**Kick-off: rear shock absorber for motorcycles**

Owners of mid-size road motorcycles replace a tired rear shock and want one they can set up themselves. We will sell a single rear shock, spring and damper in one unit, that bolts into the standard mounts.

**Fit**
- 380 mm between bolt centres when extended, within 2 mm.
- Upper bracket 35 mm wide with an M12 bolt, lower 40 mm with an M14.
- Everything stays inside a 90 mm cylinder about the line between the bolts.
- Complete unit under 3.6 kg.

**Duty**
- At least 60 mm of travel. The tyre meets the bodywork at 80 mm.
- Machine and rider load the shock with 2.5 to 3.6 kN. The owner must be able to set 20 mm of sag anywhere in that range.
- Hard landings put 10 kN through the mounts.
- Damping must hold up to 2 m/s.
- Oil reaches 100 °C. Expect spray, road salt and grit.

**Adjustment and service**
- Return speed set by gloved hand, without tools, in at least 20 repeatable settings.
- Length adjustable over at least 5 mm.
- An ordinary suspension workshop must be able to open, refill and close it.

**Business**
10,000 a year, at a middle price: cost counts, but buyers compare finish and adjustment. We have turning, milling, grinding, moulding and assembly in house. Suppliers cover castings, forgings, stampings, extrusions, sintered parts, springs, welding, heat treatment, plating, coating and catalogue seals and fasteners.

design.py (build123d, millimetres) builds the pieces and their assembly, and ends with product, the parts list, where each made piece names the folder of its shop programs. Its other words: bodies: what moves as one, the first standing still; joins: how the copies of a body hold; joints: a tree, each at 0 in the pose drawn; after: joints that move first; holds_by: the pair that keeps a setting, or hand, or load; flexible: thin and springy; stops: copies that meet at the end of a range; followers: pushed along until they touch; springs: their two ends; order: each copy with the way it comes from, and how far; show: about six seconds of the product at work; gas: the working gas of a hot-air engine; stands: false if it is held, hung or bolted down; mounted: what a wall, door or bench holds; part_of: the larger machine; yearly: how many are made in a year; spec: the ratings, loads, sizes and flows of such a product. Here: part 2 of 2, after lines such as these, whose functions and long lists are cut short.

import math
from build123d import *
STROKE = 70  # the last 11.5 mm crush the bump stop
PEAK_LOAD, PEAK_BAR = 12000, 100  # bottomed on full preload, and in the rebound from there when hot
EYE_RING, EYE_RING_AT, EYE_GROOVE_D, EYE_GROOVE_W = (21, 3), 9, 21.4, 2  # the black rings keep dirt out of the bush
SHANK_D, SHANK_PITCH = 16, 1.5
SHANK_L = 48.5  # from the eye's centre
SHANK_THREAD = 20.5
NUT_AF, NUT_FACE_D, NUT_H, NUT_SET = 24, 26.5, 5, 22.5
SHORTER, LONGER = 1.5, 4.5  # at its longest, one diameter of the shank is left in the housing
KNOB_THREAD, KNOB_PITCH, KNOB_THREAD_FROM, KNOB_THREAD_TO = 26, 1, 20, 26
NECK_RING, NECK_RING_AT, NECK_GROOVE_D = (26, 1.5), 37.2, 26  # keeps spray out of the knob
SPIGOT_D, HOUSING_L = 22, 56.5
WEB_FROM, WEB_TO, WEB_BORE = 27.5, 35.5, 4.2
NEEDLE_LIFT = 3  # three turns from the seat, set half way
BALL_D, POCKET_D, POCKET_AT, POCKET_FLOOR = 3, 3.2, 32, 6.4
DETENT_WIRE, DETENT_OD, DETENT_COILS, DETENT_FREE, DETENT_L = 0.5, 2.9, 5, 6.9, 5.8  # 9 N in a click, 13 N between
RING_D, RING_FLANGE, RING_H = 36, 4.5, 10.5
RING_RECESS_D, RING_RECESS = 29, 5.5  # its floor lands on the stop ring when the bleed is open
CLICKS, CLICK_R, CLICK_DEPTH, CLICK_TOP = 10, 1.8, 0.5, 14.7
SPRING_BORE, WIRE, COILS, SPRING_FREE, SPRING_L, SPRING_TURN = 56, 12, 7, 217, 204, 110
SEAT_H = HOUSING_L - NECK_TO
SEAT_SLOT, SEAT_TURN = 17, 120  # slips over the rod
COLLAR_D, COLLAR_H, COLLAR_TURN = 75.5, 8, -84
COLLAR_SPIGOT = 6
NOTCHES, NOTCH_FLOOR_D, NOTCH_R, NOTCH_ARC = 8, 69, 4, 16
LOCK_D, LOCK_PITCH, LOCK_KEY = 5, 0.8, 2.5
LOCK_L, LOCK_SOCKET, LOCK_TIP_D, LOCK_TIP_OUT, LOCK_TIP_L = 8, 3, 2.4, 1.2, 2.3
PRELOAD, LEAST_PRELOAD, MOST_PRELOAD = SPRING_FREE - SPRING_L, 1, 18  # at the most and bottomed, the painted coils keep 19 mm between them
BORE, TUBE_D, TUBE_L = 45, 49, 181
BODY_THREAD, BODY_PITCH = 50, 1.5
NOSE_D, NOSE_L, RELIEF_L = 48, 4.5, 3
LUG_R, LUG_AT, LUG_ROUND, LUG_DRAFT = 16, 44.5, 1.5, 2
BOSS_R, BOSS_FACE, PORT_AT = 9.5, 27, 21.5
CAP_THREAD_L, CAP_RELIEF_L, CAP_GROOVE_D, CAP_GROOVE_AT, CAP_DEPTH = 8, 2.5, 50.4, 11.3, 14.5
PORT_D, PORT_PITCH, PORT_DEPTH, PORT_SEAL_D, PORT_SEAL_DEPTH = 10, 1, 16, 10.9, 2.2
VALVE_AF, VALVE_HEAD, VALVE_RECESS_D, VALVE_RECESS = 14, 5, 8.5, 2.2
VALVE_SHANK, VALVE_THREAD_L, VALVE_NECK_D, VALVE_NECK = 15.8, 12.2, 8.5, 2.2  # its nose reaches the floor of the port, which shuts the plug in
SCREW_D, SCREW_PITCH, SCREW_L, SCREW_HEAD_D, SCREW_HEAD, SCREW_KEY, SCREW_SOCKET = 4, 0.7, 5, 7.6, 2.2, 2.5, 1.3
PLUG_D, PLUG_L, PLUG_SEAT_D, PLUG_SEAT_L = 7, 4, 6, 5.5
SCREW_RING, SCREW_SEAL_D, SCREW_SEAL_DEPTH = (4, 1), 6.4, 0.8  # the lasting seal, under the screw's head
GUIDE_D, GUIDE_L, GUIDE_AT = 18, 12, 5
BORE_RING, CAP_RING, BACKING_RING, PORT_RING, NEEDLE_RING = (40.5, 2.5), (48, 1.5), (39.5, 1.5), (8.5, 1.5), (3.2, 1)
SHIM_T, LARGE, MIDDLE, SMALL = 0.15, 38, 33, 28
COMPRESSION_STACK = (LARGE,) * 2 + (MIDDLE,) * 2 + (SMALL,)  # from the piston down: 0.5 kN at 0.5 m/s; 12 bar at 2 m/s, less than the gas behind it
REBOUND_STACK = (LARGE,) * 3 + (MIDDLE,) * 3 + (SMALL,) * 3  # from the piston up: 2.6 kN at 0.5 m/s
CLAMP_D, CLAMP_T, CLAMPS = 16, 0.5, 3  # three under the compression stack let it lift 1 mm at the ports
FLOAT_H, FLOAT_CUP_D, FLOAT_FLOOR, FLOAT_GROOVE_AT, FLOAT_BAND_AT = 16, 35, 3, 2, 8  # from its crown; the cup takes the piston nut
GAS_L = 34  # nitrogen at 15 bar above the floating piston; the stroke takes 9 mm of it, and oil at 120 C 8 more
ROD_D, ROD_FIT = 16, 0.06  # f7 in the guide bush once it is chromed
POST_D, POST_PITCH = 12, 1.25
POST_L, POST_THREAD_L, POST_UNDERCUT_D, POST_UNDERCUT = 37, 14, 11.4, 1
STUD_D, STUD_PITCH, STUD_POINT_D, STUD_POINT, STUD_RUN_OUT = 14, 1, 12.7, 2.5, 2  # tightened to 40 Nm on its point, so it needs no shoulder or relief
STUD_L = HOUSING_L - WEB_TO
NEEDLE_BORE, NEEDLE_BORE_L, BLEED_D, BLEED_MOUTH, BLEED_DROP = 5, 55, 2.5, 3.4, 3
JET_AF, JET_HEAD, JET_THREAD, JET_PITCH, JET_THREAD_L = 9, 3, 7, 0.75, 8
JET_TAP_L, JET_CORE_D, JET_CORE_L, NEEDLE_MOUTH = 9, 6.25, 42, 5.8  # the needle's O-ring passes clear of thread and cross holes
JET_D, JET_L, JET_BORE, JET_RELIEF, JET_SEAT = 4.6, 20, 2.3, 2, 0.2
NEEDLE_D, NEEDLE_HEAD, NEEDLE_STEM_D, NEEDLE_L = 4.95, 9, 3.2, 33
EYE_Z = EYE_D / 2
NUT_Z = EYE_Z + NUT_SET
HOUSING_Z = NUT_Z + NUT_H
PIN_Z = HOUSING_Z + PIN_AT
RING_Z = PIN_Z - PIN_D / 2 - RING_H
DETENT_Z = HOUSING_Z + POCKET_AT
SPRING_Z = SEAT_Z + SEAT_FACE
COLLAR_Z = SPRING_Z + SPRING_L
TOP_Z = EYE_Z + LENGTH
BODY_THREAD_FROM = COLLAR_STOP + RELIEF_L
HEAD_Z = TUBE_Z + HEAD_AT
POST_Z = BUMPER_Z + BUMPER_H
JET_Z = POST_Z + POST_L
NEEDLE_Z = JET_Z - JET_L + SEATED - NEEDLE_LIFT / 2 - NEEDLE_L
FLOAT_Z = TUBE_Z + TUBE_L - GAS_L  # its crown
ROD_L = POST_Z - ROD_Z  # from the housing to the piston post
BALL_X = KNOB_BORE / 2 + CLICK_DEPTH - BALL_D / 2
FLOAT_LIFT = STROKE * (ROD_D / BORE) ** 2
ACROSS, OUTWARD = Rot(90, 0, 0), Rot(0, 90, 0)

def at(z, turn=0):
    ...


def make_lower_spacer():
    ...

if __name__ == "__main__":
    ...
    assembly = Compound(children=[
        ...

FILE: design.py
        at(EYE_Z, 180) * ACROSS * make_lower_spacer(),  # Lower spacer-1
    ])


def made(name, material, finish, *threads, **more):
    return {name: {"folder": name.lower().replace(" ", "_").replace("-", "_"), "material": material, "finish": finish, **({"threads": list(threads)} if threads else {}), **more}}


def thread(male, d, pitch, start, end):
    start, end = [(0, 0, p) if isinstance(p, (int, float)) else p for p in (start, end)]
    return {"male": male, "d": d, "pitch": pitch, "from": start, "to": end}

def bought_ring(size):
    return {"bought": "ORING %gx%g" % size, "material": "rubber NBR"}


def put(names, way, travel):
    return [{"put": [name], "from": way, "travel": travel} for name in names]


def mount(end, bush, seal):
    """The bush goes into its eye, the sleeve through it from the front, and the spacer on from behind; each brings its seal."""
    return [*put([f"Eye bush-{bush}"], FRONT, 30),
            {"group": f"{end} sleeve", "steps": [{"put": [f"{end} sleeve-1"]}, *put([f"Eye seal-{seal}"], BACK, 35)]}, *put([f"@{end} sleeve"], FRONT, 40),
            {"group": f"{end} spacer", "steps": [{"put": [f"{end} spacer-1"]}, *put([f"Eye seal-{seal + 1}"], FRONT, 10)]}, *put([f"@{end} spacer"], BACK, 20)]

def stack(sizes, before=()):
    """The copies of a shim stack, from the piston outward."""
    kinds = {LARGE: "Large", MIDDLE: "Middle", SMALL: "Small"}
    return [f"{kinds[d]} shim-{before.count(d) + sizes[:k + 1].count(d)}" for k, d in enumerate(sizes)]


ALUMINIUM, STRONG_ALUMINIUM, FREE_CUTTING, SILVER = "aluminium 6061-T6", "aluminium 7075-T6", "free-cutting steel 11SMnPb30", "aluminium"
LINED_STEEL = "mild steel strip with sintered bronze and PTFE lining"
Z, DOWN, X, FRONT, BACK = [0, 0, 1], [0, 0, -1], [1, 0, 0], [0, -1, 0], [0, 1, 0]
LOCK_WAY, SLOT_WAY = Vector(X).rotate(Axis.Z, COLLAR_TURN), Vector(X).rotate(Axis.Z, SEAT_TURN)
VALVES = ["Stop washer-1", *[f"Clamp shim-{k + 1}" for k in range(CLAMPS)], *stack(COMPRESSION_STACK)[::-1], "@piston",
          *stack(REBOUND_STACK, COMPRESSION_STACK), f"Clamp shim-{CLAMPS + 1}", "Stop washer-2", "Piston nut-1"]
KNOB_RANGE = 360 * NEEDLE_LIFT / 2 / KNOB_PITCH

product = {
    "name": "Rear shock absorber",
    "yearly": 10000,

    "pieces": {
        **made("Top cap", ALUMINIUM, SILVER, thread(False, BODY_THREAD, BODY_PITCH, 0, CAP_THREAD_L),
               thread(False, PORT_D, PORT_PITCH, (BOSS_FACE - PORT_SEAL_DEPTH, 0, PORT_AT), (BOSS_FACE - PORT_DEPTH + 2, 0, PORT_AT))),
        **made("Body tube", "structural steel S355", "blackened steel", thread(True, BODY_THREAD, BODY_PITCH, BODY_THREAD_FROM, TUBE_L - NOSE_L)),  # black zinc
        **made("Gas valve", FREE_CUTTING, "zinc steel", thread(True, PORT_D, PORT_PITCH, -VALVE_THREAD_L, -VALVE_NECK),
               thread(False, SCREW_D, SCREW_PITCH, PLUG_SEAT_L - VALVE_SHANK, VALVE_HEAD - VALVE_RECESS - SCREW_SEAL_DEPTH)),
        **made("Gas plug", "rubber NBR", "black rubber"),
        **made("Preload collar", ALUMINIUM, SILVER, thread(False, BODY_THREAD, BODY_PITCH, -COLLAR_SPIGOT, COLLAR_H),
               thread(False, LOCK_D, LOCK_PITCH, (BODY_THREAD / 2, 0, COLLAR_H / 2), (NOTCH_FLOOR_D / 2, 0, COLLAR_H / 2))),
        **made("Spring", "spring steel", "#c8102a paint"),  # 54SiCr6 wire of 1900 MPa, peened and preset: it bears 1060 MPa and sees 850 when bottomed
        **made("Spring seat", STRONG_ALUMINIUM, SILVER),
        **made("Bump stop", "foam", "#b07a1e plastic"),  # microcellular polyurethane
        **made("End cover", ALUMINIUM, SILVER),
        **made("Seal head", ALUMINIUM, SILVER),
        **made("Top-out bumper", "rubber NBR", "black rubber"),  # 90 Shore A
        **made("Floating piston", ALUMINIUM, SILVER),
        **made("Piston", "sintered steel", "steel"),
        **made("Large shim", "spring steel", "steel", flexible=True),
        **made("Middle shim", "spring steel", "steel", flexible=True),
        **made("Small shim", "spring steel", "steel", flexible=True),
        **made("Clamp shim", "spring steel", "steel"),
        **made("Stop washer", "structural steel S355", "steel"),
        **made("Rod", "alloy steel 42CrMo4", "chrome", thread(True, STUD_D, STUD_PITCH, STUD_POINT - STUD_L, STUD_RUN_OUT - STUD_PITCH / 2),
               thread(True, POST_D, POST_PITCH, ROD_L + POST_L - POST_THREAD_L, ROD_L + POST_L),
               thread(False, JET_THREAD, JET_PITCH, ROD_L + POST_L - JET_TAP_L, ROD_L + POST_L)),
        **made("Jet", "brass C360", "brass", thread(True, JET_THREAD, JET_PITCH, -JET_THREAD_L, -JET_RELIEF)),
        **made("Needle", "stainless steel 303", "stainless steel"),
        **made("Needle spring", "stainless steel 304", "stainless steel"),
        **made("Push rod", "stainless steel 303", "stainless steel"),
        **made("Adjuster housing", ALUMINIUM, SILVER, thread(False, SHANK_D, SHANK_PITCH, 0, WEB_FROM - 2.5), thread(False, STUD_D, STUD_PITCH, WEB_TO + 2, HOUSING_L),
               thread(True, KNOB_THREAD, KNOB_PITCH, KNOB_THREAD_FROM, KNOB_THREAD_TO)),
        **made("Adjuster ring", ALUMINIUM, "#202022 anodised", thread(False, KNOB_THREAD, KNOB_PITCH, RING_RECESS, RING_H)),
        **made("Rebound knob", "acetal (POM)", "black plastic"),
        **made("Detent spring", "stainless steel 304", "stainless steel"),
        **made("Lock nut", FREE_CUTTING, "blackened steel", thread(False, SHANK_D, SHANK_PITCH, 0, NUT_H)),  # black zinc
        **made("Lower eye", STRONG_ALUMINIUM, SILVER, thread(True, SHANK_D, SHANK_PITCH, SHANK_THREAD, SHANK_L)),  # heat treated after forging, like the cap
        **made("Upper sleeve", FREE_CUTTING, "nickel steel"),
        **made("Upper spacer", FREE_CUTTING, "nickel steel"),
        **made("Lower sleeve", FREE_CUTTING, "nickel steel"),
        **made("Lower spacer", FREE_CUTTING, "nickel steel"),
        "Eye bush": {"bought": "wrapped composite bush 20 x 23 x 15", "material": LINED_STEEL, "finish": "tin-plated steel", "grams": 11.4},
        "Eye seal": bought_ring(EYE_RING),
        "Knob O-ring": bought_ring(NECK_RING),
        "Screw O-ring": bought_ring(SCREW_RING),
        "Cap O-ring": bought_ring(CAP_RING),
        "Valve O-ring": bought_ring(PORT_RING),
        "Bore O-ring": bought_ring(BORE_RING),
        "Backing O-ring": bought_ring(BACKING_RING),
        "Needle O-ring": bought_ring(NEEDLE_RING),
        "Valve screw": {"bought": "ISO7380 M4x5", "finish": "zinc steel"},
        "Piston nut": {"bought": "ISO4032 M12x1.25"},
        "Cross pin": {"bought": "hardened dowel pin 3 m6 x 30, stainless, ISO 8734", "material": "stainless steel 420, hardened", "finish": "stainless steel", "grams": 1.65},
        "Detent ball": {"bought": "BALL 3", "material": "stainless steel 420, hardened", "finish": "stainless steel"},
        "Lock screw": {"bought": "set screw with nylon tip M5 x 8, socket 2.5", "material": "steel, 45H", "finish": "black steel", "grams": 0.67,
                       "threads": [thread(True, LOCK_D, LOCK_PITCH, LOCK_TIP_OUT, LOCK_L)]},
        "Lock screw tip": {"bought": "set screw with nylon tip M5 x 8, socket 2.5", "material": "pa66", "finish": "white nylon", "grams": 0.012},
        "Snap ring": {"bought": "round wire snap ring for a bore of 45, wire 1.6", "material": "spring steel", "finish": "steel, oiled", "grams": 2, "flexible": True},
        "Stop ring": {"bought": "round wire snap ring DIN 7993 A25, on a shaft 25, wire 2", "material": "stainless spring steel 301", "finish": "stainless steel", "grams": 1.83},
        "Guide ring": {"bought": "split piston guide ring 45 x 42 x 5.6, bronze-filled PTFE", "material": "PTFE", "finish": "brown plastic", "grams": 3.5, "flexible": True},
        "Guide bush": {"bought": "wrapped composite bush 16 x 18 x 12", "material": LINED_STEEL, "finish": "tin-plated steel", "grams": 4.8},
        "Rod seal": {"bought": "hydraulic rod seal 16 x 24 x 5, polyurethane u-cup, 400 bar", "material": "polyurethane 93 shore a", "finish": "blue", "grams": 1.2},
        "Dust seal": {"bought": "rod wiper 16 x 22 x 4, nitrile", "material": "rubber NBR", "finish": "black rubber", "grams": 0.8},
        "Seal washer": {"bought": "shim ring 20 x 28 x 1, steel, DIN 988", "material": "steel strip, cold rolled", "finish": "steel", "grams": 2.4},
    },
    "bodies": {
        "body": ["Body tube-1"],
        "collar": ["Preload collar-1", "Lock screw-1", "Lock screw tip-1"],
        "floating piston": ["Floating piston-1", "Bore O-ring-2", "Guide ring-2"],
        "rod": ["Rod-1", "Piston-1", "Guide ring-1", "Backing O-ring-1", *[name for name in VALVES if name != "@piston"], "Jet-1", "Needle spring-1",
                "Adjuster housing-1", "Knob O-ring-1", "Stop ring-1", "Detent spring-1", "Spring seat-1", "Bump stop-1"],
        "knob": ["Adjuster ring-1", "Rebound knob-1"],
        "push rod": ["Push rod-1", "Cross pin-1"],
        "needle": ["Needle-1", "Needle O-ring-1"],
        "ball": ["Detent ball-1"],
        "eye": ["Lower eye-1", "Eye bush-2"],
        "upper sleeve": ["Upper sleeve-1", "Upper spacer-1", "Eye seal-1", "Eye seal-2"],
        "lower sleeve": ["Lower sleeve-1", "Lower spacer-1", "Eye seal-3", "Eye seal-4"],
        "nut": ["Lock nut-1"],
    },
    "joins": [
        ["Eye bush-1", "Top cap-1", "press"], ["Eye bush-2", "Lower eye-1", "press"],
        ["Upper spacer-1", "Upper sleeve-1", "press"], ["Lower spacer-1", "Lower sleeve-1", "press"],
        ["Gas plug-1", "Gas valve-1", "press"], ["End cover-1", "Body tube-1", "press"], ["Snap ring-1", "Body tube-1", "snap"],
        ["Guide bush-1", "Seal head-1", "press"], ["Dust seal-1", "Seal head-1", "press"], ["Top-out bumper-1", "Seal head-1", "snap"],
        ["Bump stop-1", "Rod-1", "press"], ["Rebound knob-1", "Adjuster ring-1", "snap"], ["Stop ring-1", "Adjuster housing-1", "snap"],
        # thread locker
        ["Top cap-1", "Body tube-1", "glue"], ["Gas valve-1", "Top cap-1", "glue"],
        ["Piston nut-1", "Rod-1", "glue"], ["Jet-1", "Rod-1", "glue"], ["Adjuster housing-1", "Rod-1", "glue"],
    ],
    "joints": [
        # The rod also turns in the tube, against the spring's friction, to line up the eyes
        {"name": "stroke", "type": "slide", "on": "body", "moves": "rod", "at": [0, 0, HEAD_Z + GUIDE_AT], "axis": Z, "range": [0, STROKE], "holds_by": "load"},
        {"name": "gas", "type": "slide", "on": "body", "moves": "floating piston", "at": [0, 0, FLOAT_Z], "axis": Z,
         "range": [JET_Z + JET_HEAD + FLOAT_FLOOR - FLOAT_Z, GAS_L], "holds_by": ["Bore O-ring-2", "Body tube-1"]},
        # The working range; the thread is greased, and upward the collar runs on along it
        {"name": "preload", "type": "screw", "on": "body", "moves": "collar", "at": [0, 0, COLLAR_Z], "axis": Z, "pitch": BODY_PITCH,
         "range": [360 * (PRELOAD - MOST_PRELOAD) / BODY_PITCH, 360 * (PRELOAD - LEAST_PRELOAD) / BODY_PITCH], "holds_by": ["Lock screw tip-1", "Body tube-1"]},
        {"name": "rebound", "type": "screw", "on": "rod", "moves": "knob", "at": [0, 0, RING_Z], "axis": Z, "pitch": KNOB_PITCH,
         "range": [-KNOB_RANGE, KNOB_RANGE], "holds_by": ["Detent ball-1", "Rebound knob-1"]},
        {"name": "push", "type": "slide", "on": "rod", "moves": "push rod", "at": [0, 0, PIN_Z], "axis": Z, "range": [-NEEDLE_LIFT / 2, NEEDLE_LIFT / 2]},
        {"name": "needle", "type": "slide", "on": "rod", "moves": "needle", "at": [0, 0, NEEDLE_Z], "axis": Z, "range": [-NEEDLE_LIFT / 2, NEEDLE_LIFT / 2]},
        {"name": "click", "type": "slide", "on": "rod", "moves": "ball", "at": [BALL_X, 0, DETENT_Z], "axis": X, "range": [-CLICK_DEPTH - 0.1, 0.1]},
        # The working range; unbolted and with its nut slack, the eye screws right out
        {"name": "length", "type": "screw", "on": "rod", "moves": "eye", "at": [0, 0, HOUSING_Z], "axis": Z, "pitch": SHANK_PITCH,
         "range": [-360 * LONGER / SHANK_PITCH, 360 * SHORTER / SHANK_PITCH], "after": {"jam": -360 * SHORTER / SHANK_PITCH}, "holds_by": ["Lock nut-1", "Adjuster housing-1"]},
        {"name": "jam", "type": "screw", "on": "eye", "moves": "nut", "at": [0, 0, NUT_Z], "axis": Z, "pitch": SHANK_PITCH,
         "range": [-360 * SHORTER / SHANK_PITCH, 360 * LONGER / SHANK_PITCH], "after": {"length": -360 * LONGER / SHANK_PITCH}},
        {"name": "upper pivot", "type": "hinge", "on": "body", "moves": "upper sleeve", "at": [0, 0, TOP_Z], "axis": FRONT},
        {"name": "lower pivot", "type": "hinge", "on": "eye", "moves": "lower sleeve", "at": [0, 0, EYE_Z], "axis": FRONT},
    ],
    "stops": [
        {"joint": "stroke", "at": 0, "between": ["Stop washer-1", "Top-out bumper-1"]},
        {"joint": "stroke", "at": STROKE, "between": ["Bump stop-1", "End cover-1"]},  # they meet at 58.5, and the foam stiffens from there
        {"joint": "needle", "at": NEEDLE_LIFT / 2, "between": ["Needle-1", "Jet-1"]},  # stops the knob too; clicks are counted from here
        {"joint": "rebound", "at": -KNOB_RANGE, "between": ["Adjuster ring-1", "Stop ring-1"]},
        {"joint": "preload", "at": 360 * (PRELOAD - MOST_PRELOAD) / BODY_PITCH, "between": ["Preload collar-1", "Body tube-1"]},
    ],
    "followers": [
        {"joint": "push", "between": ["Cross pin-1", "Adjuster ring-1"], "toward": -1},
        {"joint": "needle", "between": ["Needle-1", "Push rod-1"], "toward": -1},
        {"joint": "click", "between": ["Detent ball-1", "Rebound knob-1"], "toward": 1},
    ],
    "springs": [
        {"copy": "Spring-1", "from": ["rod", [0, 0, SPRING_Z]], "to": ["collar", [0, 0, COLLAR_Z]]},
        {"copy": "Needle spring-1", "from": ["needle", [0, 0, NEEDLE_Z + NEEDLE_HEAD]], "to": ["rod", [0, 0, JET_Z - JET_L]]},
        {"copy": "Detent spring-1", "from": ["rod", [POCKET_FLOOR, 0, DETENT_Z]], "to": ["ball", [POCKET_FLOOR + DETENT_L, 0, DETENT_Z]]},
    ],
    "order": [
        {"put": ["Body tube-1"]},
        *put(["Preload collar-1"], Z, 90),
        {"put": ["Lock screw-1", "Lock screw tip-1"], "from": LOCK_WAY, "travel": 20},
        {"group": "valve", "steps": [{"put": ["Gas valve-1"]}, *put(["Gas plug-1", "Valve O-ring-1"], [-1, 0, 0], 15), *put(["Screw O-ring-1", "Valve screw-1"], X, 15)]},
        {"group": "cap", "steps": [{"put": ["Top cap-1"]}, *put(["Cap O-ring-1"], DOWN, 20), *put(["@valve"], X, 20), *mount("Upper", 1, 1)]},
        *put(["@cap"], Z, 25),
        {"group": "floating piston", "steps": [{"put": ["Floating piston-1"]}, *put(["Bore O-ring-2"], Z, 10), *put(["Guide ring-2"], DOWN, 15)]},
        # Mouth up, with a hollow needle through the gas plug. A depth gauge sets it 12.5 short of its place, and the oil
        # pushes it home once the seal head's O-ring has shut the mouth
        *put(["@floating piston"], DOWN, 175),
        {"group": "seal head", "steps": [{"put": ["Seal head-1"]}, *put(["Guide bush-1", "Rod seal-1", "Seal washer-1", "Top-out bumper-1", "Bore O-ring-1"], Z, 30),
                                         *put(["Dust seal-1"], DOWN, 10)]},
        {"group": "piston", "steps": [{"put": ["Piston-1"]}, *put(["Backing O-ring-1", "Guide ring-1"], Z, 15)]},
        {"group": "needle", "steps": [{"put": ["Needle-1"]}, *put(["Needle O-ring-1"], DOWN, 10)]},
        {"group": "rod", "steps": [{"put": ["Rod-1"]}, *put(["@needle", "Needle spring-1", "Jet-1", *VALVES], Z, 80), *put(["@seal head"], DOWN, 150)]},
        *put(["@rod"], DOWN, 90),  # into the tube filled with oil; gas is charged once the snap ring is in; the fills aren't drawn
        *put(["Snap ring-1", "End cover-1", "Bump stop-1", "Push rod-1"], DOWN, 140),
        {"group": "adjuster", "steps": [{"put": ["Adjuster housing-1"]}, *put(["Adjuster ring-1", "Stop ring-1"], DOWN, 30), *put(["Cross pin-1"], FRONT, 40),
                                        *put(["Detent spring-1", "Detent ball-1"], X, 20), *put(["Knob O-ring-1", "Rebound knob-1"], Z, 40)]},  # grease holds pin and ball
        *put(["@adjuster"], DOWN, 40),
        *put(["Spring-1"], DOWN, 260),
        {"put": ["Spring seat-1"], "path": [[0, 0, SEAT_H + 0.5], SLOT_WAY * -80]},  # with the collar wound back; the preload is set after
        {"group": "eye", "steps": [{"put": ["Lower eye-1"]}, *mount("Lower", 2, 3), *put(["Lock nut-1"], Z, 35)]},
        *put(["@eye"], DOWN, 30),
    ],
    "show": [
        {"move": {"stroke": STROKE, "gas": FLOAT_LIFT}, "seconds": 1},
        {"move": {"stroke": 0, "gas": 0}, "seconds": 1.4},
        {"move": {"rebound": 360}, "seconds": 1},
        {"move": {"preload": -720}, "seconds": 1.2},
        {"move": {"stroke": STROKE / 2, "gas": FLOAT_LIFT / 2}, "seconds": 0.5},
        {"move": {"stroke": 0, "gas": 0}, "seconds": 1},
    ],
    "stands": False,
    "mounted": ["Upper sleeve-1"],  # the lower sleeve is bolted to the swingarm, which moves
    "part_of": "motorcycle",
    "spec": {
        "size": [SPRING_BORE + 2 * WIRE, SPRING_BORE + 2 * WIRE, TOP_Z + LUG_R],
        "grams": 3200,
        "loads": [{"on": "Lower sleeve-1", "newtons": PEAK_LOAD, "way": Z}, {"in": "Body tube-1", "bar": PEAK_BAR}],
        "work": [{"drive": "rebound", "by": "finger", "out": "needle", "travel": NEEDLE_LIFT}],
        "flows": [{"of": "oil", "bar": PEAK_BAR, "in": [0, 0, JET_Z + JET_HEAD - 1], "out": [ROD_D / 2 - 1, 0, POST_Z - BLEED_DROP],
                   "open": {"rebound": -KNOB_RANGE}, "shut": {"rebound": KNOB_RANGE}}],  # 4 mm2 open
    },
}
